**Who needs it and why**
- Machine builders who load presses, lathes and packing lines want a floor-standing six-axis robot arm for 10 kg. They bolt it into their own cells and service it there.

**Volume and price**
- 1,500 a year.
- Sale price about €9,000, without the drive cabinet.

**Performance**
- Payload 10 kg with gripper, its centre of gravity up to 100 mm ahead of the tool face and 50 mm to the side.
- Reach 1,422 mm, from the upright axis to the wrist centre.
- At least 300° of turn about the foot.
- At least 180°/s at the three joints nearest the floor, 330°/s at the next two, 540°/s at the tool.
- Repeatability ±0.1 mm.
- Mass at most 130 kg.
- Power at most 3.65 kW.

**What it fits**
- Floor: four M16 bolts on 280 × 290 mm.
- Tool face: ISO 9409-1-40-4-M6.
- Our present cabinet: 200 V three-phase motor drives, 24 V for brakes, one rectangular connector of size 16 B.
- Base with its connector within 600 × 500 mm.
- At least 16 signal lines to the wrist; one 8 mm air line to the root of the forearm, with fixing holes there for a 0.5 kg valve block.

**Environment and safety**
- IP65: dust and water jets.
- Holds any pose when power fails, and knows its position at switch-on without a homing run.
- If one of the three large joints overruns at full speed, no housing may be damaged.
- ISO 10218-1 applies.

**The maker**
- A machining and assembly shop that buys in its raw parts.
- At most €200,000 for new tooling.
- Assembly is by hand, with one hoist.

---

**What 10 kg costs at full stretch**

The reach splits into a 150 mm offset at the shoulder, a 610 mm upper arm, and a forearm 650 mm long and 125 mm above the elbow axis: 150 + 610 + √(650² + 125²) = 1,422 mm. The tool face stands 108 mm beyond the wrist centre.

The shoulder is the worst joint. The load hangs 1.48 m from it: 10 × 9.81 × 1.48 = 145 N m. I estimate the moving links at 25.5, 12, 7.7 and 2.9 kg, centred 0.25, 0.64, 1.07 and 1.31 m out, which adds 256 N m. With the valve block the total is about 405 N m. Every kilogram in the wrist therefore matters, while a kilogram in the base costs no torque.

**Play settles the gearing**

A planetary gearbox with 3 arcmin of play would let the tool face wander 1.3 mm at 1.53 m. Axes 1 to 3 therefore get bought cycloidal reducers, and axes 4 to 6 get strain wave reducers.

| Axis | Ratio | Needed, N m | Reducer, rated / peak | Motor torque × ratio |
|---|---|---|---|---|
| 1 | 107 | 520 to accelerate | 490 / 1,225 | 5.7 × 107 = 610 |
| 2 | 105 | 405 to hold | 412 / 1,029 | 5.7 × 105 = 599 |
| 3 | 126 | 145 to hold | 230 / 612 | 2.4 × 126 = 302 |
| 4 | 80 | 22 to hold | 38 / 98 | 0.64 × 80 = 51 |
| 5 | 80 | 22 to hold | 24 / 51 | 0.64 × 80 = 51 |
| 6 | 50 | 5 to hold | 11 / 32 | 0.32 × 50 = 16 |

Axis 1 carries no weight. Its figure is about 60 kg m² brought to 3.5 rad/s in 0.4 s. Axes 2 and 5 are close to their ratings.

**Keeping the centre of axis 1 free**

A motor on the upright axis would be simplest, but it blocks the middle, where leads move least as the joint turns through 340°. Motor 1 stands 90 mm behind the axis instead. It drives a 92-tooth gear through a 28-tooth pinion, and a hollow reducer surrounds a tube with a 40 mm bore. The gear pair sits ahead of the reducer, so its play is divided by 32.54: 0.1 / 69 / 32.54 × 1,530 = 0.07 mm at the tool face. The spline between gear and reducer adds 0.09 / 30 / 32.54 × 1,530 = 0.14 mm.

**An iron arm on one side**

The upper arm hangs on the far side of shoulder and elbow, so motors 2 and 3 sit on their axes and come out from the near side. It is a box with 6 mm walls, closed but for three windows, and the harness runs inside.

Aluminium looks lighter. At the waist the iron box is 98 × 60 mm outside, which gives (98 × 60³ − 86 × 48³) / 12 = 0.97 million mm⁴ against sideways bending, its weak direction. With 70 GPa against about 170, aluminium needs 2.36 million for the same stiffness, and even a solid bar of that outline has only 1.76. The arm would have to grow thicker. Ductile iron wins, also on price. Base and turret are iron too.

The elbow housing, forearm tube, wrist fork and tilt body are A356 aluminium, to keep weight away from the far end. The forearm tube is 74 mm outside and 62 mm inside. At rest it sees about 110 N m, or 110,000 / 20,200 = 5.4 MPa. The crossed roller bearing of axis 4 sees the same 110 N m and is good for 258.

**Two motors across the wrist**

Motors 5 and 6 could sit at the elbow and drive through nested shafts, but the shafts would fill the 27 mm bore of reducer 4, which the tool's lines need. I put both across the wrist fork, behind the tilt axis. They weigh 1.7 kg and cost the shoulder about 19 N m. Belts run in pockets outside the cheeks. One belt drives reducer 5 directly; the other turns a shaft in the tilt axis, and a pair of mitre gears passes that on to reducer 6. Tilting also turns the mitre gears, and the controller must cancel that.

**Leads that twist without breaking**

No junction breaks the harness at the elbow, so the motor leads in the harness run unbroken from the base to their motors or, for motor 5, to a plug block in the wrist. Each twist is spread over a clamped length:
- Axis 1 has about 0.98 m, most of it coiled in the base: 170° / 0.98 = 173° a metre.
- Axis 4 has about 0.51 m from a clamp in the elbow to a grip in the forearm tube, most of it in loose turns: 350° a metre.
- Axes 2 and 3 have open loops outside the arm.

The harness needs leads of the high torsion grade. It ends in a tower cast beside the elbow cover, so the cover lifts off with everything plugged in.

Two lithium cells keep the absolute encoders counting. Each has its own fuse and diode, so one can be changed while the other works.

**Stops that bend before castings break**

Axes 1 to 3 end on steel pins with polyurethane sleeves. A slow overrun is taken by the sleeve; at full speed the pin bends and is replaced. Axes 1 and 2 have pins pressed into iron. Axis 3 stops in an aluminium housing, so its pin slides into a deep boss and has a 15 mm neck, which gives way at roughly 15³ / 6 × 355 MPa = 200 N m. Axes 4 to 6 have no hard stops and rely on the controller.

**Tooling for 1,500 a year**

Ductile iron can't be die cast, and steel dies for the five larger aluminium castings would eat up the tooling budget, so all eight are sand cast. That asks for draft, cores with openings to hold them, and 3 mm of machining stock on iron or 2 mm on aluminium. In the upper arm, wrist fork and tilt body, the seats that must line up are cut in one set-up. The wrist cover is the exception: both sides use the same piece, so 3,000 a year share one die, and its wall can be under 3 mm.

Spur gears are hobbed and case-hardened. Shafts, pins and flanges are turned. Plates and brackets are laser-cut, and gaskets are cut on steel-rule dies. Motors, reducers, bearings, seals and connectors are bought. Six motors use only four frame sizes.

**Build and service**

Reducer 1 and the cable tube go into the turret on the bench, and the hoist lowers it onto the base. Motor 1, reducer 2, motor 2 and the arm follow. Elbow and wrist are built separately, then joined through the forearm tube. Leads are laid and plugged before their seals, clamps and covers go on, and the harness is clamped untwisted with axes 2 and 3 at zero. Grease goes in before its plugs. Mastering comes last; axes 2 to 6 are mastered with a 5 mm key laid in matching slots.

Motors 1 to 3 each come off with four screws. Motors 2 and 3 take their brakes with them and the arm would fall, so the manual must have it slung or propped first. Grease inlets and outlets are reached from outside.

**Verdicts**

- Payload with offset: to be tested. Even at rest it isn't shown: axis 5 has about 9% in hand and axis 2 only about 2% at full stretch, on estimated masses that leave out the harness. Just 1.2 kg of harness 0.6 m out uses up axis 2's 7 N m, so it must enter the sum; above 412 N m, the links must get lighter or reducer 2 bigger.
- Reach: met, 1,422 mm. Turn about the foot: met, 340°.
- Speeds: geared for 200, 375 and 600°/s; to be tested under load. Axes 1 and 2 lose torque above 110°/s. At 180°/s their 520 and 405 N m take 1,630 and 1,270 W from 1,200 W motors, whose short-time torque there has to be worked out.
- Repeatability: to be tested. The 0.21 mm of play ahead of reducer 1 can use up the whole ±0.1 mm, so its spline must fit closer first.
- Mass: missed. The links and base add up to about 143 kg. Iron makes turret and base cheap but heavy, so they are the first place to save. At least 13 kg must go, plus the weight of the harness, which the sum leaves out: the base, and the turret if that isn't enough, has to be cast in A356, with walls worked out anew for stiffness and stop pins for an overrun at full speed.
- Power: to be tested. The motors' ratings add up to 2 × 1.2 + 0.75 + 2 × 0.2 + 0.1 = 3.65 kW at their shafts; losses come on top, but the six rarely give full power together. The draw over a work cycle must be calculated, and the drives capped if it is too high.
- Floor bolts: met, four 18 mm holes for M16 on 280 × 290 mm. Cabinet connector: met in size, 16 B; its contacts have still to be matched to the cabinet's.
- Tool face: bolt circle, recess, pin hole and outside diameter are met. The flange's own screws lie outside the bolt circle and need 63 mm, so only its front 7 mm are turned down to the standard's 50. The screw wells notch that rim and leave about three quarters of it, so its centring has to be tried with a gripper.
- Base size: met, about 505 × 412 mm over the connector's levers.
- Services: met, 18 lines to the wrist; air and four M5 holes at the elbow.
- IP65: to be tested. Joints have O-rings, lip seals or gaskets.
- Holding without power: met; every motor has a brake. The margin is smallest at axes 4 and 5, with 0.64 × 80 = 51 N m against 22.
- Position at switch-on: met while one cell is alive.
- Overrun: to be tested, once each joint's energy at full speed is set against what its pin absorbs in bending.
- ISO 10218-1: to be assessed together with the cabinet's stop circuit.
- Price and tooling: not costed; release needs quotes to set against €9,000 and €200,000. Sand casting, shared motor sizes and the common wrist cover serve it; so does iron, which the base and perhaps the turret must give up.

Other weak spots remain. An emergency stop at full stretch can briefly exceed the tilt rating of axis 4's bearing. The cabinet must slow the drives on a ramp that keeps within 258 N m before the brakes close, which lengthens the stop; for a power cut, the moment under full braking has to be calculated, then tested. Above 258 N m, whichever of motors 1 to 3 causes it needs a weaker brake, or axis 4 a bigger bearing. The shoulder loop stands out up to about 500 mm from the middle plane, and the cell must leave room for it. A few edges on the base can't be reached by a cutter and must be dressed by hand.

The base in A356, and the turret if it has to follow, isn't in the model below yet, and its release waits for that.

design.py (build123d, millimetres) builds the pieces and their assembly, and ends with product, the parts list, where each made piece names the folder of its shop programs. Its other words: bodies: what moves as one, the first standing still; joins: how the copies of a body hold; joints: a tree, each at 0 in the pose drawn; couples: gears, screws, belts and cables; cables: drawn only; order: each copy with the way it comes from, and how far; show: about six seconds of the product at work; stands: false if it is held, hung or bolted down; mounted: what a wall, door or bench holds; yearly: how many are made in a year; spec: the ratings, loads, sizes and flows of such a product; drives: what moves each axis; tools: tool points with their payload; unit: two parts of one bought reducer or screw. Part 1 of 5:

FILE: design.py
"""Six-axis industrial robot arm, 10 kg payload, 1422 mm reach. The forearm points to -x; the upper arm is on the +y side."""
import math
from bisect import bisect
from functools import cache
from itertools import accumulate
from typing import NamedTuple

from build123d import *


UP, DOWN, FAR, NEAR, REAR, FRONT = map(Vector, ((0, 0, 1), (0, 0, -1), (0, 1, 0), (0, -1, 0), (1, 0, 0), (-1, 0, 0)))
ORIGIN = Vector(0, 0, 0)
PITCH = {3: 0.5, 4: 0.7, 5: 0.8, 6: 1, 8: 1.25, 10: 1.5, 12: 1.75, 16: 1.5, 20: 1.5, 25: 1.5, 40: 1.5}
CLEARANCE = {3: 3.4, 4: 4.5, 5: 5.5, 6: 6.6, 8: 9, 10: 11}
CAP_HEAD = {3: (5.5, 2.5), 4: (7, 3), 5: (8.5, 4), 6: (10, 5), 8: (13, 6), 10: (16, 8)}  # ISO 4762: head, key
COUNTERBORE = {3: 6.2, 4: 8, 5: 9.5, 6: 11, 8: 14, 10: 18}
LEAD_IN = 0.5  # chamfer of seats, spigots and shaft ends
EDGE_BREAK = 0.4  # of the cut edges that a hand meets; they are drawn sharp
PILOT_PLAY = 0.04  # off the diameter of a spigot
TIGHT, SNUG = 0.01, 0.02  # onto a journal (k5 to m5), and off a bearing's seat (N7)
SLIGHT = 0.005  # onto a small bearing's journal (k5), and off its seat (K6)
RUN = 0.05  # radial gap between the parts of a bought unit
DRILL_POINT = 140
IRON_STOCK, LIGHT_STOCK = 3, 2  # machining stock on iron and aluminium castings
DRAFT = math.tan(math.radians(1.5))
GASKET, GASKET_GAP = 1.2, 1  # free and fitted thickness
FOAM, FOAM_GAP = 3, 2  # the same, where the screws stand far apart
ZERO_WIDE = 5  # each axis but the first is mastered with a key of this width, laid in a slot of both its links
FINE_CORD, FINE_GROOVE = 1.5, (2, 1.15)  # of the thin O-rings: cord, and width and depth of their grooves
SEAL_SQUEEZE, GRIP_SQUEEZE = 2, 3.5  # on the diameter of a cable seal: in a machined bore, and in a cast one


class Holes(NamedTuple):
    """Like holes: their mouths, the way out of the metal, and how they are cut (drilled, tapped, reamed, bored, sunk or grooved)."""
    at: list
    way: Vector
    d: float
    depth: float
    kind: str = "drilled"
    over: float = 0  # metal cleared above the mouth


class Slot(NamedTuple):
    """A mastering slot: the ends of the cutter's way along its floor, the way out of the metal, and its height."""
    start: Vector
    end: Vector
    way: Vector
    high: float


class Motor(NamedTuple):
    """A servo motor's frame: shaft along +z from the flange face, plugs toward -y."""
    side: float
    corner: float
    flange: float
    pilot: float
    pilot_high: float
    circle: float
    screw: int
    lengths: tuple  # to the end of stator, brake and encoder
    rotor: float
    collar: tuple  # diameter, length
    shaft: tuple
    key: int
    end_screw: int


class Reducer(NamedTuple):
    """A reducer's outside: z runs from the input side to the output face."""
    outer: float
    pilot: float
    flange: tuple
    case_screws: tuple  # circle, count, thread
    sunk: float
    output: float
    length: float
    output_screws: tuple
    hub: float  # the input shaft's diameter


class Gear(NamedTuple):
    module: float
    teeth: int
    z0: float
    z1: float


class Turned(NamedTuple):
    """A turned piece: (diameter, z where the step ends) from z0 upward, outside and inside."""
    z0: float
    outside: list
    inside: list


def plane(origin, way):
    return Plane(origin, x_dir=FAR if abs(way.X) > 0.9 else REAR, z_dir=way)


def ring(centre, way, circle, count, first=None):
    """Evenly spaced points; they straddle the plane's x unless the first one's angle is given."""
    first = 180 / count if first is None else first
    return [plane(centre, way).from_local_coords(Vector(circle / 2, 0).rotate(Axis.Z, first + 360 * k / count)) for k in range(count)]


def about_y(centre, radius, angle, y):
    """A point round a crosswise axis; the angle runs from the top toward the rear."""
    return Vector(centre.X + radius * math.sin(math.radians(angle)), y, centre.Z + radius * math.cos(math.radians(angle)))


def shifted(points, by):
    return [Vector(p) + by for p in points]


def face_groove(at, way, bore):
    """The groove of a thin O-ring in a face; d runs through its middle."""
    return Holes([at], way, bore + FINE_CORD, FINE_GROOVE[1], "grooved")


def pilot_groove(seat, pilot):
    """The counterbore that squeezes a thin O-ring onto a pilot."""
    return Holes(seat.at, seat.way, pilot + 2 * FINE_GROOVE[1], FINE_GROOVE[0], "bored")


# ---- Axes
SHOULDER_OFFSET, SHOULDER_HEIGHT, ARM_LENGTH, ELBOW_OFFSET, FOREARM_LENGTH, FLANGE_REACH = 150, 450, 610, 125, 650, 108
AXIS2 = Vector(-SHOULDER_OFFSET, 0, SHOULDER_HEIGHT)
AXIS3 = AXIS2 + UP * ARM_LENGTH
AXIS4 = AXIS3 + UP * ELBOW_OFFSET
WRIST = AXIS4 + FRONT * FOREARM_LENGTH
RANGES = {1: (-170, 170), 2: (-160, 60), 3: (-80, 160), 4: (-180, 180), 5: (-140, 140), 6: (-360, 360)}
OVERRUN = 2  # degrees from a range's end to its buffer

# ---- Motors and reducers
MOTOR_130 = Motor(130, 168, 14, 110, 4, 145, 8, (110, 165, 203), 66, (28, 8), (22, 32), 6, 6)
MOTOR_80 = Motor(80, 104, 8, 70, 3, 90, 6, (94, 126, 152), 42, (24, 6), (19, 28), 6, 5)
MOTOR_60 = Motor(60, 80, 8, 50, 2.5, 70, 4, (55, 76, 95), 30, (14, 8), (11, 19), 4, 4)
MOTOR_40 = Motor(40, 54, 7, 30, 2.5, 46, 3, (58, 78, 96), 20, (11, 8), (8, 19), 2, 3)
POWER_SOCKET, ENCODER_SOCKET = (90, 72, 25), (185, 52, 20)  # on the 130 frame: behind the flange, off the axis, thread
POWER_PLUG, ENCODER_PLUG = (29, 80, 88), (25, 68, 85)  # diameter, to the knee, to the tail
CYCLO_50 = Reducer(222, 182, (4, 51), (204, 8, 8), 12, 170, 58, (140, 9, 10), 80)
CYCLO_42 = Reducer(159, 130, (24, 42), (145, 16, 6), 0, 118, 66, (92, 9, 10), 40)
CYCLO_25 = Reducer(133, 108, (34, 47), (121, 16, 5), 5.5, 94, 62, (72, 9, 8), 36)
WAVE_25 = Reducer(110, 90, (13, 29), (102, 12, 4), 0, 85, 37, (50, 8, 5), 44)  # its output turns on a roller row of 85
OUTPUT4_PILOT = 78
WAVE_20_FLAT = Reducer(80, 64, (0, 6), (72, 8, 3), 0, 48, 28, (26, 6, 5), 50)
OUTPUT5_SPIGOT = (16, 5)
WAVE_17 = Reducer(80, 62, (22, 30), (72, 8, 3), 0, 50, 47, (50, 4, 5), 18)
RATIOS = {1: 32.54, 2: 105, 3: 126, 4: 50, 5: 80, 6: 50}
DOWEL = (6, 16)
O_CORD, O_GROOVE = 2, (2.8, 1.5)
GREASE_WAY = 8  # through the carriers of the cycloidal reducers

# ---- Hard stops: a solid pin stands in a reamed socket; its sleeve takes a slow overrun, and at full speed the pin bends and is then renewed
STOP_PIN, STOP_POST = (18, 30, 28), (20, 35, 46)  # pressed into iron, of axis 2 and of axis 1: diameter, length in the socket and over it
ELBOW_PIN, PIN_NECK = (20, 40, 28), 15  # of axis 3: it slides into the aluminium, and its neck bends at about 200 N m, long before the boss yields
PIN_GROOVE, PIN_TAPER = (16, 26, 7), 4  # for its set screw: diameter, depth under the mouth, width; length of the cone from shank to neck
BUFFER, POST_BUFFER = (32, 26), (26, 22)  # outside, length
STOP_PRESS = 0.05

# ---- Base (origin on axis 1, on the floor)
FOOT_HALF, FOOT_BOW, FOOT_CORNER, FOOT_THICK, FOOT_RELIEF, FOOT_PAD = 197, 9, 42, 20, 4, 113
BASE_PARTING, BASE_TOP, BASE_DECK, BASE_WALL = 16, 201, 181, 7
CONE = [(18, 178, 164), (100, 157, 153), (184, 132, 132)]  # z, radius, distance of the flats beside the bolts
BOX_HALF, BOX_END, BOX_TOP, BOX_FRAME = 120, 235, 194, 18
BOX_BLEND, FOOT_BLEND = 20, 5  # radii between box and cone, and between box and foot
BOX_WINDOW = (98, 42, 164)  # half width, sill, lintel
FOOT_TOP = FOOT_THICK + 2
BOLT_PAD = [(131, 119, 12), (194, 141, 12), (162, 187, 12), (112, 146, 12)]
CARRIER_SEAT = BASE_TOP - 5
CORNERS = [(sx, sy) for sx in (-1, 1) for sy in (-1, 1)]
FLOOR_BOLTS = Holes([Vector(140 * sx, 145 * sy, FOOT_TOP) for sx, sy in CORNERS], UP, 18, FOOT_TOP + 2)  # for M16
FOOT_PINS = Holes([Vector(160 * sx, 167 * sy, FOOT_TOP) for sx, sy in CORNERS] + [Vector(-176, 146 * sy, FOOT_TOP) for sy in (-1, 1)], UP, 9, FOOT_TOP + 2)  # pilots for dowels
BOLT_SPOTS = FLOOR_BOLTS._replace(d=36, depth=1.5, kind="sunk")
BASE_SEAT = Holes([UP * BASE_TOP], UP, CYCLO_50.output, BASE_TOP - CARRIER_SEAT, "bored")
TUBE_SEAL = (46, 62, 7)
SEAL_SEAT = Holes([UP * CARRIER_SEAT], UP, *TUBE_SEAL[1:], "bored")
TUBE_WAY = Holes([UP * (CARRIER_SEAT - SEAL_SEAT.depth)], UP, 50, 10, "sunk")
OUTLET1_DROP = Holes([Vector(-11, 46, CARRIER_SEAT)], UP, GREASE_WAY, 13)  # old grease leaves under the reducer
OUTLET1_TAP = Holes([Vector(OUTLET1_DROP.at[0].X, 131, CARRIER_SEAT - OUTLET1_DROP.depth + GREASE_WAY / 2)], FAR, 10, 10, "tapped")
OUTLET1_WAY = Holes(OUTLET1_TAP.at, FAR, 8.5, OUTLET1_TAP.at[0].Y - OUTLET1_DROP.at[0].Y)
OUTLET1_FLAT, OUTLET1_BOSS = OUTLET1_TAP.at[0].Z - 8, OUTLET1_TAP.at[0].Z + 11  # the plug's seat is milled between these heights
OUTLET1_RUNOUT = 8  # below, it runs out into the cone with this radius
CARRIER_GROOVES = [face_groove(UP * CARRIER_SEAT, UP, bore) for bore in (110, 158)]  # either side of the bolts
CARRIER1_BOLTS = Holes(ring(UP * CARRIER_SEAT, UP, *CYCLO_50.output_screws[:2], 0), UP, 11, 18)
CARRIER1_SPOTS = Holes(ring(UP * BASE_DECK, DOWN, *CYCLO_50.output_screws[:2], 0), DOWN, 20, 1.5, "sunk")
BASE_DOWEL = Holes([UP * CARRIER_SEAT + FRONT * CYCLO_50.output_screws[0] / 2], UP, DOWEL[0], 8, "reamed")
POST_SOCKET = Holes([Vector(138, 0, BASE_TOP)], UP, *STOP_POST[:2], "reamed")
FLOOR_WAY, FLOOR_SHEET = 272, 3
FLOOR_SEAT = Holes([UP * FOOT_RELIEF], DOWN, 316, 6, "sunk")
FLOOR_TAPS = Holes(ring(UP * (FOOT_RELIEF + FLOOR_SEAT.depth), DOWN, 298, 12), DOWN, 5, 8, "tapped")
FLOOR_GROOVE = face_groove(UP * FLOOR_TAPS.at[0].Z, DOWN, 280)
ZERO_NOTCH = Holes([Vector(-132, 0, BASE_TOP)], UP, 12, 24, "sunk")
PANEL_CENTRE, PANEL_SIZE, PANEL_THICK = Vector(BOX_END, 0, 102), (234, 162), 10
PANEL_SCREWS = [(u, v) for u in (-108, -36, 36, 108) for v in (-72, 72)] + [(-108, 0), (108, 0)]
PANEL_TAPS = Holes([PANEL_CENTRE + Vector(0, u, v) for u, v in PANEL_SCREWS], REAR, 5, 11, "tapped")
EARTH_THREAD, EARTH_LUG = (4, 6.2, "tapped"), (8, 0.8, 12)  # lug: eye, thickness, reach
BASE_EARTH_SPOT = Holes([Vector(BOX_END - 9, 0, BOX_WINDOW[2] - 12)], REAR, 20, 0, "sunk", IRON_STOCK + 1)
BASE_EARTH = Holes(BASE_EARTH_SPOT.at, REAR, *EARTH_THREAD)

# ---- Connector plate (origin amid its inner face, z outward)
INLET_AT, INLET_SIZE, INLET_CUT = (-70, 0), (44, 114, 34), (34, 84)  # rectangular connector, size 16 B
INLET_TAPS = Holes([Vector(INLET_AT[0] + 16 * sx, 51.5 * sy, PANEL_THICK) for sx, sy in CORNERS], UP, 4, 6.2, "tapped")
PANEL_BOLTS = Holes([Vector(u, v, PANEL_THICK) for u, v in PANEL_SCREWS], UP, CLEARANCE[5], PANEL_THICK + 1)
AIR_TAP = Holes([Vector(-20, -42, PANEL_THICK)], UP, 20, PANEL_THICK + 4, "tapped")
PLATE_EARTH = Holes([Vector(-4, -22)], DOWN, *EARTH_THREAD)
BRACKET_AT, BRACKET_SHEET, BRACKET_BEND = Vector(-38, 21), 4, 4  # an angle carries the clamp that takes the twist of axis 1 off the connector: its heel
BRACKET_WIDE, BRACKET_FOOT, BRACKET_HIGH, BRACKET_ROUND = 66, 28, 88, 4
BRACKET_BOLTS = Holes([Vector(s * 15, -19, BRACKET_SHEET) for s in (-1, 1)], UP, CLEARANCE[5], BRACKET_SHEET)  # from the heel
BRACKET = Plane(BRACKET_AT, x_dir=NEAR, z_dir=DOWN)
BRACKET_TAPS = Holes([BRACKET.from_local_coords(Vector(p.X, p.Y)) for p in BRACKET_BOLTS.at], DOWN, 5, 7, "tapped")
BASE_CLAMP_AT, BASE_CLAMP_SPAN, BASE_CLAMP_HIGH = UP * 78, 52, 50  # on the angle
BASE_CLAMP_TAPS = Holes([BASE_CLAMP_AT + REAR * s * BASE_CLAMP_SPAN / 2 for s in (-1, 1)], FAR, 5, BRACKET_SHEET + 2, "tapped")
BOARD_AT, BOARD_SIZE, BOARD_THICK, BOARD_HOLE, SPACER = (52, 30), (70, 44), 1.6, 3.2, 10
BOARD_PLUGS, BOARD_OUTLET = [(0, 14), (16, 14)], (-23, 0)
BOARD_HOLES = [(30 * sx, 17 * sy) for sx, sy in CORNERS]
BOARD_TAPS = Holes([Vector(BOARD_AT[0] + x, BOARD_AT[1] + y) for x, y in BOARD_HOLES], DOWN, 3, 7, "tapped")
CELL_AT, CELL_SIZE = (52, -28), (26, 50)  # two ER26500 cells
STRAP_SHEET, STRAP_BEND, STRAP_WIDE, STRAP_INSIDE, STRAP_FOOT, STRAP_SPAN = 1.5, 1.5, 24, 53, 16, 74
STRAP_TAPS = Holes([Vector(CELL_AT[0] + s * STRAP_SPAN / 2, CELL_AT[1]) for s in (-1, 1)], DOWN, 3, 6, "tapped")
CELL_PAD = (50, 22, 3, 2)  # length, width, free and fitted thickness

# ---- Axis 1 drive
REDUCER1 = plane(UP * (CARRIER_SEAT + CYCLO_50.length), DOWN)
TURRET_FACE = REDUCER1.origin.Z - CYCLO_50.flange[0]
MOTOR1_FACE = 297
BEARING_6811 = (55, 72, 9)
TUBE_BORE, TUBE_COLLAR, TUBE_TOP = 40, (62, 288, 295), 302  # the cable tube turns with the turret; collar: diameter, from, to
TUBE_GROOVE = face_groove(UP * TUBE_COLLAR[2], UP, 51)
CABLE_SEAL_LONG, CABLE_SEAL_SQUEEZE = 14, 1.4
CENTRE_GEAR_AT = CARRIER_SEAT + 14
SPACER_HIGH = CENTRE_GEAR_AT - CARRIER_SEAT - 0.2
BEARING_SPACER = Turned(0, [(BEARING_6811[1] - 0.2, SPACER_HIGH)], [(67, SPACER_HIGH)])  # under the outer ring of the centre gear's lower bearing
CENTRE_SPLINE, CENTRE_TEETH, PINION_TEETH = Gear(1.5, 40, 9, 34), Gear(1.5, 92, 54, 66), Gear(1.5, 28, 0, 14)
BACKLASH = 0.05
GEAR_FLOAT = 0.5  # the centre gear's upper bearing stands so far off the floor of its seat
GEAR_LONG = 77 - GEAR_FLOAT
CENTRE_GEAR = Turned(0, [(55 + TIGHT, 9), (63, 34), (56, 54), (141, 66), (60, GEAR_LONG - BEARING_6811[2]), (55 + TIGHT, GEAR_LONG)], [(48, GEAR_LONG)])
PINION = Turned(0, [(45, 14), (36, 26)], [(22.02, 26)])
MOTOR1_AT = Vector(CENTRE_TEETH.module * (CENTRE_TEETH.teeth + PINION_TEETH.teeth) / 2, 0, MOTOR1_FACE)
INPUT2_TEETH, INPUT3_TEETH = Gear(1.25, 17, 64, 80), Gear(1.25, 17, 44, 56)
CHIP_ROOM = 3  # under a blind keyway
INPUT_GEAR2 = Turned(0, [(36, 32), (18, 64), (23.75, 80)], [(22.02, 27), (6.6, 80)])
INPUT_GEAR3 = Turned(0, [(33, 27), (18, 44), (23.75, 56)], [(19.02, 24), (5.5, 56)])

# ---- Turret (origin as the base's)
TURRET_DECK, PEDESTAL_HALF, PEDESTAL_UNDER, PEDESTAL_EDGE = 288, 68, 272, 20
HOOD_RIM, MOTOR2_FACE, REDUCER2_FACE, DRUM_END = -48, -28, 66, 91
DRUM = [(96, HOOD_RIM), (104, -24), (106, 0), (101, 48), (87, DRUM_END + IRON_STOCK)]  # radius, y
NECK = [(262, -100, -30, -44, 44, 3), (290, -110, -29, -50, 58, 3.5), (318, -138, -28, -46, 66, 4), (346, -180, -28, -45, 72, 4), (385, -212, -27, -45, 74, 4.5),
        (425, -222, -27, -45, 72, 5), (458, -220, -27, -45, 66, 5), (490, -205, -44, -45, 54, 5), (524, -185, -84, -44, 36, 5)]  # z, x from and to, y from and to, fullness
NECK_POCKET = [(-103, 302, 7), (-40, 302, 7), (-40, 412, 5), (-82, 354, 90), (-146, 342, 4)]
NECK_RIM = 48  # y of the flat in which the pocket's rim ends
DRAIN_HOLES = Holes([Vector(x, -52, z) for x, z in ((-52, 314), (-52, 350), (-88, 314), (-112, 322))], NEAR, 6.6, 24)  # they drain the pocket, and hold the casting down for milling
LIFT_BOSS = Vector(-73, 0, 538)
STOP_LUG, LUG_HEAD = (143, 10, 228), (146, 18, 262, 283)  # reach, half width, bottom, top
BLOCK2, BLOCK3 = (46, 90, 26, 114), (32, 104)  # the arm's stop blocks: half widths and reaches
BLOCK2_FACE, BLOCK3_FACE, BLOCK2_NOSE = 102, 98, (10, 98, 118, 80)  # nose: half width, bottom, top, face
STOP2_CIRCLE, STOP3_CIRCLE, STOP2_BOSS, STOP3_BOSS = 106, 88, 40, 48
STOP2_LAG, STOP3_LAG = (math.degrees(math.asin((b[0] + BUFFER[0] / 2) / r)) + OVERRUN for b, r in ((BLOCK2, STOP2_CIRCLE), (BLOCK3, STOP3_CIRCLE)))
STOP3_ANGLE = STOP3_LAG - 180 - RANGES[3][0]  # one pin ends both ways of axis 3: on the arm's block, and on a lug behind its hub
LUG3_ANGLE, LUG3 = STOP3_ANGLE + RANGES[3][1] + OVERRUN + math.degrees(math.asin(BUFFER[0] / 2 / STOP3_CIRCLE)), (97, 18, 30)  # its flank; reach, thickness at tip and root
STOP2_SOCKETS = Holes([about_y(AXIS2, STOP2_CIRCLE, a, DRUM_END) for a in (RANGES[2][0] - STOP2_LAG, RANGES[2][1] + STOP2_LAG)], FAR, *STOP_PIN[:2], "reamed")
TURRET_ZERO1 = Holes([Vector(ZERO_NOTCH.at[0].X, 0, STOP_LUG[2])], DOWN, 6, 8, "reamed")  # for a pin through the base's notch
TURRET_ZERO2 = Slot(AXIS2 + Vector(0, 79, 88), AXIS2 + Vector(0, 79, 97), FAR, DRUM_END - 79)
TURRET_PILOT = Holes([UP * TURRET_FACE], DOWN, CYCLO_50.pilot + 0.06, 5, "bored")
GEAR_ROOM = (148, 278)  # diameter, ceiling
GEAR_BEARING_SEAT = Holes([UP * GEAR_ROOM[1]], DOWN, *BEARING_6811[1:], "bored")  # a push fit
BEARING_RELIEF = Holes([UP * (GEAR_ROOM[1] + BEARING_6811[2])], DOWN, 68, 1, "sunk")
COLLAR_SEAT = Holes([UP * TUBE_COLLAR[1]], DOWN, TUBE_COLLAR[0], TUBE_COLLAR[2] - TUBE_COLLAR[1], "bored")
TUBE_MOUTH = Holes([UP * TUBE_COLLAR[2]], DOWN, TUBE_SEAL[0] + 0.5, 7, "sunk")
CASE1_TAPS = Holes(ring(UP * TURRET_FACE, DOWN, *CYCLO_50.case_screws[:2]), DOWN, 8, 18, "tapped")
CASE1_THROUGH = Holes([p for p in CASE1_TAPS.at if abs(p.Y) > PEDESTAL_HALF], DOWN, 6.8, 44)
MOTOR1_SEAT = Holes([MOTOR1_AT], UP, MOTOR_130.pilot, 5, "bored")
PINION_ROOM = Holes([MOTOR1_AT + DOWN * MOTOR1_SEAT.depth], UP, 50, 37.5, "sunk")
MOTOR1_TAPS = Holes(ring(MOTOR1_AT, UP, MOTOR_130.circle, 4), UP, 8, 13, "tapped")
MOTOR2_RECESS = Holes([AXIS2 + FAR * MOTOR2_FACE], NEAR, 172, 0, "sunk", MOTOR2_FACE - HOOD_RIM)
MOTOR2_SEAT = Holes(MOTOR2_RECESS.at, NEAR, MOTOR_130.pilot, 15, "bored")
MOTOR2_TAPS = Holes(ring(MOTOR2_RECESS.at[0], NEAR, MOTOR_130.circle, 4), NEAR, 8, 13, "tapped")
CASE2_RECESS = Holes([AXIS2 + FAR * DRUM_END], FAR, CYCLO_42.outer + 2, DRUM_END - REDUCER2_FACE, "sunk")
REDUCER2_SEAT = Holes([AXIS2 + FAR * REDUCER2_FACE], FAR, CYCLO_42.pilot, 21, "bored")
CASE2_TAPS = Holes(ring(REDUCER2_SEAT.at[0], FAR, *CYCLO_42.case_screws[:2]), FAR, 6, 14, "tapped")
LIFT_SPOT = Holes([LIFT_BOSS], UP, 36, 0, "sunk", 8)
LIFT_TAP = Holes([LIFT_BOSS], UP, 12, 22, "tapped")
GREASE2_SPOT = Holes([AXIS2 + Vector(0, 20, 103)], UP, 20, 3, "sunk", 4)
GREASE2_TAP = Holes([GREASE2_SPOT.at[0] + DOWN * GREASE2_SPOT.depth], UP, 10, 14, "tapped")
GREASE1_SPOT = Holes([Vector(12, 62, TURRET_DECK)], UP, 18, 0, "sunk", 6)
GREASE1_TAP = Holes(GREASE1_SPOT.at, UP, 10, 14, "tapped")
GUIDE_FLAT = 77  # where the milled seat of the harness guide starts
GUIDE_TAPS = Holes([Vector(x, 86, TURRET_DECK) for x in (-9, 9)], UP, 5, 10, "tapped")
REDUCER2 = plane(REDUCER2_SEAT.at[0] + NEAR * CYCLO_42.flange[0], FAR)
GUIDE_SHEET, GUIDE_BEND, GUIDE_WIDE, GUIDE_FOOT, GUIDE_EYE, GUIDE_HIGH, GUIDE_ROUND = 4, 4, 58, (79, 104), 97, 126, 25  # harness guide
HARNESS, GLAND_THREAD, GLAND_NUT = 26, 40, 6
TUBE_LEADS = [(0, 5.5, HARNESS), (6, -13, 9), (14.5, -6, 6), (-6, -13, 9), (-14.5, -6, 6)]  # x, y and diameter in the cable tube
LEAD_CLAMP_AT, LEAD_CLAMP_SPAN, LEAD_CLAMP_HIGH, CLAMP_THICK = Vector(0, -80, TURRET_DECK), 52, 52, 16  # holds the leads of motors 1 and 2
LEAD_BORES = [(x, 43, d) for x, (_, _, d) in zip((6, 17, -6, -17), TUBE_LEADS[1:])]  # x, z and diameter
LEAD_CLAMP_TAPS = Holes([LEAD_CLAMP_AT + REAR * s * LEAD_CLAMP_SPAN / 2 for s in (-1, 1)], UP, 5, 10, "tapped")

# ---- Upper arm (origin on axis 2)
ARM_PARTING, ARM_WALL, HUB2_FACE, HUB3_FACE, HUB_FLOOR = 150, 6, 92, 85, 15
SHANK = [(30, 64, 122, 167), (90, 58, 124, 175), (200, 53, 132, 190), (310, 49, 136, 196), (420, 49, 134, 191), (500, 50, 129, 180), (560, 53, 126, 168), (600, 55, 126, 159)]  # z, half width, near y, far y
SHANK_FULL, SHANK_HOLLOW = 9, (104, 530)
CORE_FULL = 12  # the core is squarer than the shank, so that the wall stays even round the corners
HUB2, HUB3 = (81, 83, 77, 171), (63, 65, 62, 162)  # radius at the face, at the parting and at the far end; far y
OVAL = (200, 42, 64)  # z, width, height
CABLE_WINDOWS, WINDOW_WIDE = [(SHANK_HOLLOW[0], 178), (442, 516)], 36  # the shank is a closed box between them
ARM_GATE = -82  # the gate is milled off to a flat
REDUCER3_FACE = 70
ARM_SEAT2 = Holes([FAR * HUB2_FACE], NEAR, CYCLO_42.output, REDUCER2.origin.Y + CYCLO_42.length - HUB2_FACE, "bored")
ARM_SEAT3 = Holes([Vector(0, HUB3_FACE, ARM_LENGTH)], NEAR, CYCLO_25.output, REDUCER3_FACE - CYCLO_25.flange[0] + CYCLO_25.length - HUB3_FACE, "bored")
ARM_BOLTS2, ARM_BOLTS3 = (Holes(ring(s.at[0] + FAR * s.depth, NEAR, *r.output_screws[:2], 0), NEAR, CLEARANCE[r.output_screws[2]], HUB_FLOOR + 4) for s, r in ((ARM_SEAT2, CYCLO_42), (ARM_SEAT3, CYCLO_25)))
ARM_SPOTS2, ARM_SPOTS3 = (Holes(shifted(b.at, FAR * HUB_FLOOR), FAR, d, 0, "sunk", 4) for b, d in ((ARM_BOLTS2, 19), (ARM_BOLTS3, 16)))
ARM_DOWELS = [Holes([s.at[0] + FAR * s.depth + FRONT * r.output_screws[0] / 2], NEAR, DOWEL[0], 8, "reamed") for s, r in ((ARM_SEAT2, CYCLO_42), (ARM_SEAT3, CYCLO_25))]
SEAT_RELIEF = (21, 52, 6)  # a ring: inside, outside, depth
JACK_TAPS = Holes([p for s in (ARM_SEAT2, ARM_SEAT3) for p in ring(s.at[0] + FAR * (s.depth + SEAT_RELIEF[2]), NEAR, 37, 3)], NEAR, 8, HUB_FLOOR, "tapped")  # to push the arm off its reducers
HUB_GROOVES = [face_groove(s.at[0] + FAR * s.depth, NEAR, 13) for s in (ARM_SEAT2, ARM_SEAT3)]
HUB_SPOTS = [Holes([g.at[0] + FAR * HUB_FLOOR], FAR, 16, 0, "sunk", 4) for g in HUB_GROOVES]  # old grease leaves through carrier and hub
HUB_OUTLETS = [Holes(s.at, FAR, 10, HUB_FLOOR - 2, "tapped") for s in HUB_SPOTS]
ARM_ZERO2 = Slot(*(Vector(0, BLOCK2_NOSE[3] + 6, z) for z in (BLOCK2_NOSE[1] - 4, BLOCK2_NOSE[2] + 4)), NEAR, 8)
ARM_ZERO3 = Slot(*(Vector(0, BLOCK3_FACE + 5, ARM_LENGTH - r) for r in (86, BLOCK3[1] + 4)), NEAR, 7)
ARM_EARTH_SPOT = Holes([Vector(28, ARM_SPOTS2.at[0].Y + 4, 0)], FAR, 15, 0, "sunk", 4)
ARM_EARTH = Holes(ARM_EARTH_SPOT.at, FAR, *EARTH_THREAD)
CLAMP_PAD, CLAMP_SPAN, CLAMP_HIGH = 181, 40, 34
CLAMP_SEATS = [Vector(0, CLAMP_PAD, z) for z in (80, 542)]
CLAMP_TAPS = Holes([p + REAR * s * CLAMP_SPAN / 2 for p in CLAMP_SEATS for s in (-1, 1)], FAR, 5, 10, "tapped")

# ---- Elbow (origin on axis 3)
CUP = [(-70, 69, 66, 79), (-35, 73, 68, 83), (0, 75, 70, 84), (40, 73, 70, 78), (REDUCER3_FACE + LIGHT_STOCK, 68, 68, 68)]  # y, half width, top, bottom
CUP_WALL, CUP_SLANT = 5.5, ((-70, -18), (-28, -90))  # the rim is cut back between these (y, z)
NOSE_FACE, BULKHEAD_FRONT, BULKHEAD, DECK, DECK_UNDER = -140, -117, -89, 91, 81
BOX_NEAR, BOX_FAR, BOX_ROOF, BOX_BACK, BOX_ROUND, BOX_WALL = -65, 88, 180, 64, 16, 4
NOSE = [(59, NOSE_FACE - LIGHT_STOCK), (60, -134), (62, -131), (63, -112), (56, -104)]  # radius, x
GUSSET_Y, GUSSET_THICK = 25, 7
CUP_RIB = [(-20, 30), (-66, 28), (-24, 84), (-10, 84)], 42  # from the near gusset's foot up to the deck: x and z, and how far it stands out
ELBOW_GATE = 74  # the gate is milled off to a flat
BELT_ROOM = (-32, 80, 30, -112.5, 6)  # y from and to, half height, floor, taper of the far end
AXIS4_LOCAL = UP * ELBOW_OFFSET
REDUCER3 = plane(AXIS3 + FAR * (REDUCER3_FACE - CYCLO_25.flange[0]), FAR)
MOTOR3_RECESS = Holes([ORIGIN], NEAR, 108, 0, "sunk", 4)
MOTOR3_SEAT = Holes([ORIGIN], NEAR, MOTOR_80.pilot, 13, "bored")
MOTOR3_TAPS = Holes(ring(ORIGIN, NEAR, MOTOR_80.circle, 4), NEAR, 6, 14, "tapped")
CASE3_ROOM = CYCLO_25.outer + 5
REDUCER3_SEAT = Holes([FAR * REDUCER3_FACE], FAR, CYCLO_25.pilot, 19, "bored")
CASE3_TAPS = Holes(ring(FAR * REDUCER3_FACE, FAR, *CYCLO_25.case_screws[:2]), FAR, 5, 11, "tapped")
STOP3_SOCKET = Holes([about_y(ORIGIN, STOP3_CIRCLE, STOP3_ANGLE, BOX_FAR)], FAR, *ELBOW_PIN[:2], "reamed")
STOP3_SET_SPOT = Holes([STOP3_SOCKET.at[0] + Vector(-STOP3_BOSS / 2, -PIN_GROOVE[1], 0)], FRONT, 12, 0, "sunk", 4)
STOP3_SET_TAP = Holes(STOP3_SET_SPOT.at, FRONT, 6, (STOP3_BOSS - PIN_GROOVE[0]) / 2, "tapped")
ELBOW_ZERO3 = Slot(Vector(0, 58, -68), Vector(0, 58, -80), FAR, 14)
ELBOW_ZERO4 = Slot(*(AXIS4_LOCAL + Vector(NOSE_FACE + 16, -r, 0) for r in (61, 68)), FRONT, 16)
REDUCER4_SEAT = Holes([AXIS4_LOCAL + REAR * NOSE_FACE], FRONT, WAVE_25.outer, 19, "bored")
REDUCER4_WAY = Holes([REDUCER4_SEAT.at[0] + REAR * REDUCER4_SEAT.depth], FRONT, WAVE_25.pilot + 1, 15, "sunk")
REDUCER4_GROOVE = pilot_groove(REDUCER4_WAY, WAVE_25.pilot)
CASE4_TAPS = Holes(ring(REDUCER4_WAY.at[0], FRONT, *WAVE_25.case_screws[:2]), FRONT, 4, 11, "tapped")
REDUCER4 = plane(AXIS3 + REDUCER4_WAY.at[0] + REAR * WAVE_25.flange[0], FRONT)
LEAD_WAY = Holes([Vector(16, -26, DECK)], UP, 24, 38, "sunk")
MOTOR3_LEADS, LEAD_SEAL = [(-4, 0, 7), (4.5, 0, 5)], 9  # x, y and diameter in that way, and the length of its seal
HOOD_TAPS = Holes([Vector(x, y, DECK) for x, y in ((-27, -53), (47, -36), (47, 44))], UP, 5, 13, "tapped")
EAR_TAP, EAR_HALF, EAR_HIGH = Holes([Vector(-77, 97, DECK)], UP, 5, 10, "tapped"), 9, 14  # the cover's fourth screw, at the far front
HOOD_FOOT, HOOD_SEAT = DECK + FOAM_GAP, 128
LIMITER = (5.3, 8, FOAM_GAP)  # the cover stands on a steel ring at each screw
HOOD_BOLTS = Holes(shifted(HOOD_TAPS.at + EAR_TAP.at, UP * FOAM_GAP), DOWN, 5.5, HOOD_SEAT - HOOD_FOOT + 2)
EAR_SPOT = Holes(shifted(EAR_TAP.at, UP * (FOAM_GAP + EAR_HIGH)), UP, 9.5, 0, "sunk", 4)
HOOD_WELLS = Holes([Vector(p.X, p.Y, HOOD_SEAT) for p in HOOD_TAPS.at], UP, 9.5, 0, "sunk", BOX_ROOF - HOOD_SEAT)
PAD_XS, PAD_SIZE, PAD_TOP = (-76, -51), (13, 100), 184  # accessory pads
PAD_MID = (BOX_NEAR + BOX_FAR) / 2
PAD_TAPS = Holes([Vector(x, PAD_MID + s * 40, PAD_TOP) for x in PAD_XS for s in (-1, 1)], UP, 5, 7.5, "tapped")
AIR_OUT_TAP = Holes([Vector(-55, BOX_NEAR, ELBOW_OFFSET)], NEAR, 20, 12, "tapped")
# The harness ends in a tower that is cast onto the deck beside the cover, low enough to pass the upper arm
TOWER_AT, TOWER_SIZE, TOWER_LONG, TOWER_FOOT = Vector(-8, 108, 136), (36, 56), 56, 95  # the middle of its front face, that face's width and height; length; far side of its foot
TOWER_FACE, TOWER_WAY, TOWER_ROUND = BOX_FAR + FOAM_GAP, 28, 22  # toward the cover; the cored way of the harness; radius of its back
TOWER_ROOM, NOTCH_ROUND, NOTCH_LAND = (4, 41, 116, 156), 8, 8  # x and z from and to; the cover's wall has the same notch, open to its foot, with a milled land round it
TOWER_TAPS = Holes([TOWER_AT + Vector(0, 12 * sy, 22 * sz) for sy, sz in CORNERS], FRONT, 4, 8.5, "tapped")
GLAND_FLANGE, GLAND_NECK = 4, (34, 18)  # of the tower's gland: thickness; diameter and length
GREASE3_SPOT = Holes([Vector(72, 30, 0)], REAR, 18, 0, "sunk", 4)
GREASE3_TAP = Holes(GREASE3_SPOT.at, REAR, 10, 14, "tapped")
WRIST_CLAMP_AT, WRIST_CLAMP_HIGH = Vector(-8, -10, DECK), 52  # holds the wrist's leads on the deck, level with axis 4
WRIST_CLAMP_TAPS = Holes([WRIST_CLAMP_AT + FAR * s * CLAMP_SPAN / 2 for s in (-1, 1)], UP, 5, 10, "tapped")
ELBOW_EARTH = Holes([Vector(46, 0, DECK)], UP, *EARTH_THREAD)

# ---- Belt drives: HTD 5M, 9 wide
BELT_PITCH, BELT_WIDE, BELT_THICK, PITCH_LINE = 5, 9, 1.6, 0.57
SMALL_TEETH, LARGE_TEETH = 20, 32
GROOVE_DEEP, GROOVE_ROOT, GROOVE_FLARE, GROOVE_TIP = 2.2, 1.65, 6, 0.5  # ISO 13050 H5M: depth, root radius, degrees of each flank, tip radius
PULLEY_WIDE, PULLEY_FLANGE = 12, 1.2  # the two flanges of a drive leave its belt a track of 10.6
BELT_PLANE = 14.5  # from a motor's face to the middle of its belt
BELT4_CENTRES, BELT5_CENTRES, BELT6_CENTRES = 49.1, 165, 112.5  # belts of 230, 430 and 325
PLATE_THICK, SLOT_TRAVEL = 3, 4


def pulley_tips(teeth):
    return round(teeth * BELT_PITCH / math.pi - 2 * PITCH_LINE, 2)


def pulley_blank(teeth, bore):
    return Turned(0, [(round(pulley_tips(teeth) + 4), PULLEY_FLANGE), (pulley_tips(teeth), PULLEY_WIDE)], [(bore, PULLEY_WIDE)])


MOTOR_PULLEY, SMALL_PULLEY = pulley_blank(SMALL_TEETH, 11.02), pulley_blank(SMALL_TEETH, 8.02)
AXIS4_PULLEY = pulley_blank(LARGE_TEETH, 31.02)
PULLEY4_CIRCLE = 38
PULLEY4_BOLTS = Holes(ring(UP * PULLEY_WIDE, UP, PULLEY4_CIRCLE, 4), UP, 3.4, PULLEY_WIDE + 1)
MOTOR4_AT = AXIS4_LOCAL + Vector(BULKHEAD + PLATE_THICK, BELT4_CENTRES, 0)
PLATE4 = ([(-32, -32, 4), (31, -32, 4), (31, 43, 8), (-32, 43, 4)], [(-20, 37), (14, 37)])  # outline and slots, round the motor's axis
PLATE5 = ([(-30, -41, 3), (5, -41, 3), (14, -31, 3), (31, -31, 5), (31, 31, 5), (14, 31, 3), (5, 41, 3), (-30, 41, 3)], [(x, s * 36) for x in (-21, -3) for s in (-1, 1)])
PLATE6 = ([(-21, -41, 4), (21, -41, 4), (21, 41, 4), (-21, 41, 4)], [(x, s * 36) for x in (-4, 12) for s in (-1, 1)])
PLATE4_TAPS = Holes([MOTOR4_AT + Vector(-PLATE_THICK, u, v) for u, v in PLATE4[1]], REAR, 4, 9, "tapped")

# ---- Forearm
TUBE_LENGTH, TUBE_OUTER, TUBE_INNER, TUBE_FLANGE, TUBE_FLANGE_THICK, TUBE_RIBS, RIB_LONG, RIB_THICK = 262, 74, 62, 101, 12, 8, 32, 5
TUBE_REGISTER, TUBE_CIRCLE = (66, 5), 86
OUTPUT_FLANGE = Turned(0, [(100, 16), (TUBE_REGISTER[0] - PILOT_PLAY, 20)], [(OUTPUT4_PILOT, 3), (34.2, 6), (24, 20)])
OUTPUT4_BOLTS = Holes(ring(UP * 20, UP, *WAVE_25.output_screws[:2]), UP, 5.5, 18)
OUTPUT4_WELLS = OUTPUT4_BOLTS._replace(d=9.5, depth=7, kind="sunk")
OUTPUT4_TAPS = Holes(ring(UP * 16, UP, TUBE_CIRCLE, TUBE_RIBS), UP, 5, 11, "tapped")
OUTPUT4_DOWEL = Holes([Vector(TUBE_CIRCLE / 2, 0, 16)], UP, 4, 6, "reamed")
OUTPUT4_GROOVE = face_groove(UP * OUTPUT_FLANGE.inside[0][1], DOWN, 64)
OUTPUT4_ZERO = Slot(Vector(-49, 0, 7), Vector(-55, 0, 7), DOWN, 7)
OUTPUT4 = REDUCER4.offset(WAVE_25.length - 3)
TUBE_START = OUTPUT4.offset(16)
TUBE_REGISTERS = [Holes([UP * z], way, *TUBE_REGISTER, "bored") for z, way in ((0, DOWN), (TUBE_LENGTH, UP))]
TUBE_BOLTS = [Holes(ring(UP * z, way, TUBE_CIRCLE, TUBE_RIBS), way, 5.5, TUBE_FLANGE_THICK + 1) for z, way in ((0, DOWN), (TUBE_LENGTH, UP))]
TUBE_SEAT, WASHER_5 = 10, (5.3, 10, 1)  # a flange's thickness under its screws, and their hardened washers
TUBE_SEATS = [Holes(ring(h.at[0] - h.way * TUBE_SEAT, -h.way, 111, TUBE_RIBS), -h.way, 36, 0, "sunk", 5) for h in TUBE_REGISTERS]  # milled from the rim, between the ribs
TUBE_DOWELS = [Holes([Vector(TUBE_CIRCLE / 2, 0, z)], way, 4.02, 7, "reamed") for z, way in ((0, DOWN), (TUBE_LENGTH, UP))]
TUBE_GROOVES = [face_groove(h.at[0], h.way, 72) for h in TUBE_REGISTERS]
SLEEVE = Turned(0, [(26, 58), (34, 61)], [(22, 61)])
GRIP_AT, GRIP_LONG = 10, 12  # the rubber grip that keeps the twist of axis 4 off the wrist's plugs: from the tube's end
WRIST_LEADS = [(-13, 4, 6.5), (-13, -4, 5), (9, 17, 6.5), (17, 11, 4), (0, 20, 6), (-15, 11, 3)]  # y, z and diameter in it: motor 5, motor 6, user, earth
SLEEVE_LEADS = [(-6.5, -2), (-2, -6.5), (4.5, 4.5), (6, -2), (-2.5, 6), (-7, 3.5)]  # y and z of the same leads in the sleeve of axis 4
INSERT_BORE, INSERT_SPREAD = 28, 1.25  # of the rubber insert in the deck's clamp, and how much wider they lie in it
INSERT_LEADS = [(y * INSERT_SPREAD, z * INSERT_SPREAD, d) for (y, z), (_, _, d) in zip(SLEEVE_LEADS, WRIST_LEADS)]

# ---- Wrist (origin at the wrist centre)
FORK_BACK = TUBE_START.origin.X - TUBE_LENGTH - WRIST.X
FORK = [(-60, 75, 52, 6), (60, 75, 52.5, 6), (160, 75, 52.5, 6), (182, 75, 52, 6), (195, 72, 51.5, 5), (207, 62, 51, 3.4), (218, 53, 50.5, 2.3), (226, 50.5, 50.5, 2), (FORK_BACK + 6, 50.5, 50.5, 2)]  # x, half width, half height, fullness
CHEEK_INNER, CHEEK_FLOOR, CHEEK_FACE = 42, 52, 61
THROAT, RAMP = (77, 12), (111, 51)  # x and z where the fork's throat ends and where its ramp runs out
FORK_WALL, FORK_BORE = 5, 56
COVER_RIM = [(-50, 0, 150), (-46, -49, 22), (203, -49, 24), (206, 0, 150), (203, 49, 24), (-46, 49, 22)]
COVER_CROWN = [(-35, 0, 150), (-32, -39, 12), (180, -39, 18), (182, 0, 150), (180, 39, 18), (-32, 39, 12)]
COVER_SKIRT, COVER_SEAT, COVER_HIGH, COVER_WALL = 6, 4, 19, 2.5
COVER_SCREWS = [(x, s * z) for x, z in ((-34, 39), (72, 45), (185, 41)) for s in (-1, 1)]
BELT_POCKET = [(-41.5, -41.5, 41.4), (171, -41.5, 6), (180, -32.5, 4), (198, -32.5, 7), (198, 32.5, 7), (180, 32.5, 4), (171, 41.5, 6), (-41.5, 41.5, 41.4)]
MOTOR5_AT, MOTOR6_AT = Vector(BELT5_CENTRES, CHEEK_FLOOR, 0), Vector(BELT6_CENTRES, -CHEEK_FLOOR, 0)
COVER_TAPS_WRIST = [Holes([Vector(x, 0, z) + way * CHEEK_FACE for x, z in COVER_SCREWS], way, 3, 7, "tapped") for way in (FAR, NEAR)]
REDUCER5_BOSS = 11  # the far cheek's thickness under the reducer's screws
REDUCER5_SEAT = Holes([FAR * CHEEK_FLOOR], FAR, WAVE_20_FLAT.pilot, REDUCER5_BOSS + 1, "bored")
CASE5_TURN = 180 / WAVE_20_FLAT.case_screws[1]  # the case is turned by half a pitch, so that the belt's runs pass between its screws
CASE5_TAPS = Holes([p.rotate(Axis.Y, -CASE5_TURN) for p in ring(FAR * CHEEK_FLOOR, FAR, *WAVE_20_FLAT.case_screws[:2])], FAR, 3, 7, "tapped")
REDUCER5_GROOVE = pilot_groove(REDUCER5_SEAT, WAVE_20_FLAT.pilot)
BEARING_6712, BEARING_6900, CHEEK_SEAL, SHAFT_SEAL = (60, 75, 7), (10, 22, 6), (55, 68, 6), (13, 19, 3)
CHEEK_BEARING_SEAT = Holes([NEAR * CHEEK_FLOOR], NEAR, BEARING_6712[1], 6.5, "bored")  # the outer ring slides in it
CHEEK_SEAL_SEAT = Holes([NEAR * (CHEEK_FLOOR - CHEEK_BEARING_SEAT.depth)], NEAR, CHEEK_SEAL[1], CHEEK_SEAL[2] + 1, "bored")
CHEEK_SEAL_AT = CHEEK_SEAL_SEAT.at[0] + FAR * CHEEK_SEAL[2]
PLATE5_TAPS, PLATE6_TAPS = (Holes([at + Vector(u, 0, v) for u, v in p[1]], way, 4, 13, "tapped") for at, p, way in ((MOTOR5_AT, PLATE5, FAR), (MOTOR6_AT, PLATE6, NEAR)))
FORK_TAPS = Holes(ring(REAR * FORK_BACK, REAR, TUBE_CIRCLE, TUBE_RIBS), REAR, 5, 11, "tapped")
FORK_DOWEL = Holes([Vector(FORK_BACK, TUBE_CIRCLE / 2, 0)], REAR, 4, 6, "reamed")
FORK_SPIGOT = (TUBE_REGISTER[0] - PILOT_PLAY, 4)
FORK_ZERO = Slot(Vector(0, -56, 48), Vector(0, -38, 48), UP, 6)
CHEEK_TAP = Holes([Vector(51, -49, 53)], UP, 4, 7, "tapped")  # for a clip of the tool's leads
LEAD_PASSAGE = [(190, -28), (216, -24, 4), (211, -39, 6), (198, -53), (190, -53)], 21  # from the neck to the near belt pocket: x and y, half height
WRIST_JUNCTION_AT, WRIST_JUNCTION_SIZE = Vector(152, -CHEEK_FLOOR, 0), (16, 52, 14)  # motor 5 is plugged in here, under the near cover
WRIST_JUNCTION_TAPS = Holes([WRIST_JUNCTION_AT + UP * s * 36 for s in (-1, 1)], NEAR, 4, 13, "tapped")
FORK_EARTH = Holes([Vector(167, -CHEEK_FLOOR, 36)], NEAR, *EARTH_THREAD)
USER_AT, USER_FLANGE, USER_BODY = Vector(161, 0, 55), (26, 46, 3), (19.6, 22)  # socket for the tool's lines: width, length, thickness; diameter, length
USER_WAY = Holes([USER_AT], UP, 20, 12)
USER_TAPS = Holes([USER_AT + FAR * s * 16.5 for s in (-1, 1)], UP, 3, 7, "tapped")
REDUCER5 = plane(WRIST + FAR * (CHEEK_FLOOR + WAVE_20_FLAT.flange[1]), NEAR)
TILT_HALF, TILT_BARREL, TILT_NOSE, TILT_FACE = 38, 43, 40, 52
TILT_SEAT5 = Holes([FAR * TILT_HALF], FAR, WAVE_20_FLAT.output + 1, TILT_HALF - REDUCER5.origin.Y + WAVE_20_FLAT.length, "sunk")
TILT_WALL, TILT_ROOM = 6, 21  # under the heads of reducer 5's screws, and the cast face round them
TILT_SPOT5 = Holes([FAR * (TILT_HALF - TILT_SEAT5.depth - TILT_WALL)], NEAR, 35, 0, "sunk", 4)
TILT_PILOT5 = Holes(TILT_SPOT5.at, NEAR, OUTPUT5_SPIGOT[0], TILT_WALL + 2, "reamed")
TILT_LEAD5 = Holes([FAR * (TILT_HALF - TILT_SEAT5.depth)], FAR, TILT_PILOT5.d, 1, "bored")  # its lead-in
TILT_BOLTS5 = Holes(ring(TILT_SPOT5.at[0], NEAR, *WAVE_20_FLAT.output_screws[:2]), NEAR, CLEARANCE[5], TILT_WALL + 1)  # reached through the trunnion's seat
TILT_GROOVE, TRUNNION_GROOVE = face_groove(TILT_LEAD5.at[0], FAR, 37), face_groove(NEAR * TILT_HALF, NEAR, 49)
TRUNNION_SEAT = Holes([NEAR * TILT_HALF], NEAR, 36, 19, "bored")
TRUNNION_TAPS = Holes(ring(NEAR * TILT_HALF, NEAR, 44, 4), NEAR, 3, 8, "tapped")

REDUCER6_SEAT = Holes([FRONT * TILT_FACE], FRONT, WAVE_17.pilot, 23, "bored")
REDUCER6_GROOVE = pilot_groove(REDUCER6_SEAT, WAVE_17.pilot)
CASE6_TAPS = Holes(ring(FRONT * TILT_FACE, FRONT, *WAVE_17.case_screws[:2]), FRONT, 3, 9, "tapped")
GREASE6_SPOTS = [Holes([way * (TILT_BARREL - 3)], way, 12, 0, "sunk", 4) for way in (UP, DOWN)]  # inlet and outlet
GREASE6_TAPS = [Holes(s.at, s.way, 6, 9, "tapped") for s in GREASE6_SPOTS]
TILT_ZERO5, TILT_ZERO6 = Slot(Vector(0, -31, 37), Vector(0, -42, 37), UP, 6), Slot(Vector(-43, 0, 37), Vector(-56, 0, 37), UP, 5)
REDUCER6 = plane(WRIST + FRONT * (TILT_FACE - WAVE_17.flange[0]), FRONT)
# Along axis 5 from the wrist centre
# The bearing at the gear locates the bevel shaft. The outer ring at the pulley slides (H6), and a wave washer behind it draws the shaft onto the first with 60 N.
WAVE_WASHER, WAVE_ROOM, WAVE_BITE = (17.2, 21.6, 0.3, 3), 1.6, 0.3  # bore, outside, thickness, waves; its fitted height, and how much higher it is drawn
BEVEL_SHAFT = Turned(15, [(8, 24.3), (BEARING_6900[0] + SLIGHT, 32), (SHAFT_SEAL[0], 52), (BEARING_6900[0] + SLIGHT, 60.7), (8, 72)], [])
TRUNNION = Turned(26, [(TRUNNION_SEAT.d - PILOT_PLAY, TILT_HALF), (CHEEK_SEAL[0], 46), (BEARING_6712[0] + TIGHT, 53), (63, 58)],
                  [(BEARING_6900[1] - SLIGHT, BEVEL_SHAFT.outside[1][1]), (SHAFT_SEAL[1], 37), (17, BEVEL_SHAFT.outside[2][1] - WAVE_ROOM), (BEARING_6900[1] + TIGHT, 58)])
TRUNNION_BOLTS = Holes(ring(UP * 58, UP, 44, 4), UP, 3.4, 21)
TRUNNION_WELLS = TRUNNION_BOLTS._replace(d=6.2, depth=6, kind="sunk")
SPACER_RING, SHAFT_SPACERS = (10.1, 13), [(24, 2), (58, 3)]  # bore and outside; from and length: the end screws clamp gear, pulley and inner rings through them
MITRE_SHIM = (8.1, 14, 1)  # it and the gear's spacer are picked to set the mesh
SHAFT_KEY, SHAFT_KEYS = (2, 6, 1.2), (19.5, 66.5)  # width, length, depth of seat; their middles
SHAFT_TAPS = [Holes([UP * z], way, 3, 8, "tapped") for z, way in ((15, DOWN), (72, UP))]
MITRE_MODULE, MITRE_TEETH, MITRE_FACE, MITRE_BORE, MITRE_HUB = 2, 16, 6, 8.02, (14, 24, 16)  # hub: from, to, diameter
# Tool flange: bolt circle, outside diameter, recess and pin hole to ISO 9409-1-40-4-M6
TOOL_RIM = (50, 7)  # diameter and length of its front; the wells of its own screws notch it
TOOL_LONG = FLANGE_REACH - TILT_FACE + WAVE_17.flange[0] - WAVE_17.length
TOOL_FLANGE = Turned(-3, [(30 - PILOT_PLAY, 0), (63, TOOL_LONG - TOOL_RIM[1]), (TOOL_RIM[0], TOOL_LONG)], [(12, TOOL_LONG - 10), (25, TOOL_LONG)])
TOOL_TAPS = Holes(ring(UP * TOOL_LONG, UP, 40, 4, 67.5), UP, 6, 9, "tapped")
TOOL_PIN = Holes(ring(UP * TOOL_LONG, UP, 40, 1, 22.5), UP, 6, 7, "reamed")
TOOL_BOLTS = Holes(ring(UP * TOOL_LONG, UP, *WAVE_17.output_screws[:2]), UP, 5.5, TOOL_LONG + 1)
TOOL_WELLS = TOOL_BOLTS._replace(d=9.5, depth=TOOL_RIM[1] + 5, kind="sunk")  # the heads end level with the shoulder
TOOL_ZERO = Slot(Vector(0, -31, 10), Vector(0, -36, 10), DOWN, 10)


# ======== Sketches and features
def corners(points):
    """A polygon's corners (x, y, radius) as (start, middle, end) of their arcs; the three coincide where it is sharp."""
    out = []
    for before, here, after in zip([points[-1], *points], points, [*points[1:], points[0]]):
        p = Vector(*here[:2])
        u, v = (Vector(*before[:2]) - p).normalized(), (Vector(*after[:2]) - p).normalized()
        radius, half = here[2] if len(here) > 2 else 0, math.radians(u.get_angle(v)) / 2
        run = radius / math.tan(half)
        out.append((p + u * run, p + (u + v).normalized() * (radius / math.sin(half) - radius), p + v * run) if radius else (p, p, p))
    return out


def sketch(points, on=Plane.XY):
    """A face from corners (x, y) or (x, y, radius)."""
    arcs, edges = corners(points), []
    for (a, m, b), (c, _, _) in zip(arcs, [*arcs[1:], arcs[0]]):
        if (a - b).length > 1e-6:
            edges.append(Edge.make_three_point_arc(a, m, b))
        if (b - c).length > 1e-6:
            edges.append(Edge.make_line(b, c))
    return on * Face(Wire(edges))


def oblong(x0, x1, y0, y1, radius=0):
    return [(x0, y0, radius), (x1, y0, radius), (x1, y1, radius), (x0, y1, radius)]


def centred(wide, high, radius, x=0, y=0):
    return oblong(x - wide / 2, x + wide / 2, y - high / 2, y + high / 2, radius)


def inset(points, by):
    """The same corners, with every side moved inward."""
    sense = math.copysign(1, sum(a[0] * b[1] - b[0] * a[1] for a, b in zip(points, [*points[1:], points[0]])))
    out = []
    for before, here, after in zip([points[-1], *points], points, [*points[1:], points[0]]):
        p = Vector(*here[:2])
        u, v = (p - Vector(*before[:2])).normalized(), (Vector(*after[:2]) - p).normalized()
        q = p + UP.cross(u + v) * (sense * by / (1 + u.dot(v)))
        radius = here[2] if len(here) > 2 else 0
        out.append((q.X, q.Y, max(radius - by * sense * math.copysign(1, u.cross(v).Z), 0.5) if radius else 0))
    return out


def at_z(z):
    return Plane.XY.offset(z)


def at_y(y):
    """A sketch plane across y, with x and z as its axes."""
    return Plane.XZ.offset(-y)


def at_x(x):
    """A sketch plane across x, with y and z as its axes."""
    return Plane.YZ.offset(x)


def drafted(points, on, levels):
    """An outline lofted straight through (level, inset) pairs."""
    return Solid.make_loft([sketch(inset(points, by), on(level)).outer_wire() for level, by in levels], ruled=True)


def spun(points, on=Plane.XY):
    """A profile (radius, z) turned about the plane's z."""
    return on * Solid.revolve(sketch(points, Plane.XZ), 360, Axis.Z)


def rod(d, z0, z1, on=Plane.XY, d1=None):
    return spun([(0, z0), (d / 2, z0), ((d1 or d) / 2, z1), (0, z1)], on)


def block(x0, x1, y0, y1, z0, z1):
    return Solid.make_box(x1 - x0, y1 - y0, z1 - z0, Plane((x0, y0, z0)))


def remove(*solids):
    add(list(solids), mode=Mode.SUBTRACT)


def hole_profile(h):
    r, point = h.d / 2, 1 / math.tan(math.radians(DRILL_POINT / 2))
    mouth = [(0, h.over), (r + LEAD_IN, h.over), (r + LEAD_IN, 0), (r, -LEAD_IN)] if h.kind in ("bored", "reamed") else [(0, h.over), (r, h.over)]
    if h.kind == "grooved":
        return oblong(r - FINE_GROOVE[0] / 2, r + FINE_GROOVE[0] / 2, -h.depth, 0)
    if h.kind in ("bored", "sunk"):
        floor = [(r, -h.depth), (0, -h.depth)]
    elif h.kind == "drilled":
        floor = [(r, -h.depth), (0, -h.depth - r * point)]
    else:
        core, deep = pilot_drill(h)
        floor = [(r, -h.depth), (core / 2, -h.depth), (core / 2, -deep), (0, -deep - core / 2 * point)]
    return list(dict.fromkeys(mouth + floor))


def pilot_drill(h):
    """The drill that goes before a tap or reamer, and its depth."""
    return (round(h.d - PITCH[h.d] + 0.01, 1), h.depth + 2 * PITCH[h.d]) if h.kind == "tapped" else (round(h.d - (0.2 if h.d < 13 else 0.5), 1), h.depth + 1)


def drill(*groups):
    for h in groups:
        cutter = spun(hole_profile(h))
        remove(*(plane(p, h.way) * cutter for p in h.at))


def mill_slots(*slots):
    half = ZERO_WIDE / 2
    for s in slots:
        outline = oblong(-half, (s.end - s.start).length + half, -half, half, half - 0.01)
        extrude(sketch(outline, Plane(s.start, x_dir=s.end - s.start, z_dir=s.way)), s.high, dir=s.way, mode=Mode.SUBTRACT)


def contour(z0, steps, inner=False, edge=LEAD_IN):
    """Points (radius, z) along stepped diameters, with every outer corner chamfered but those of a screw's hole."""
    out, side = [], -1 if inner else 1
    for k, (d, z1) in enumerate(steps):
        r, start = d / 2, steps[k - 1][1] if k else z0
        for z, way, other in ((start, 1, steps[k - 1][0] if k else None), (z1, -1, steps[k + 1][0] if k + 1 < len(steps) else None)):
            size = min(edge, (z1 - start) / 5, abs(d - other) / 4 if other else edge)
            proud = (other is None or (d - other) * side > 0) and not (inner and d in CLEARANCE.values())
            out += [(r - side * size, z), (r, z + way * size)][::way] if proud else [(r, z)]
    return out


def half_section(piece):
    inside = contour(piece.z0, piece.inside, True) or [(0, piece.z0), (0, piece.outside[-1][1])]
    return sketch(contour(piece.z0, piece.outside) + inside[::-1], Plane.XZ)


def flank(module, teeth, backlash=BACKLASH):
    """Radius and half angle along one flank of a 20 degree involute tooth: root, base, middle, tip."""
    pitch, pressure = module * teeth / 2, math.radians(20)
    base, root, tip = pitch * math.cos(pressure), pitch - 1.25 * module, pitch + module
    involute = lambda a: math.tan(a) - a
    half = lambda r: (math.pi * module / 2 - backlash) / (2 * pitch) + involute(pressure) - involute(math.acos(min(base / r, 1)))
    start = max(base, root + 0.25 * module)
    return [(r, half(r)) for r in (root, start, (start + tip) / 2, tip)]
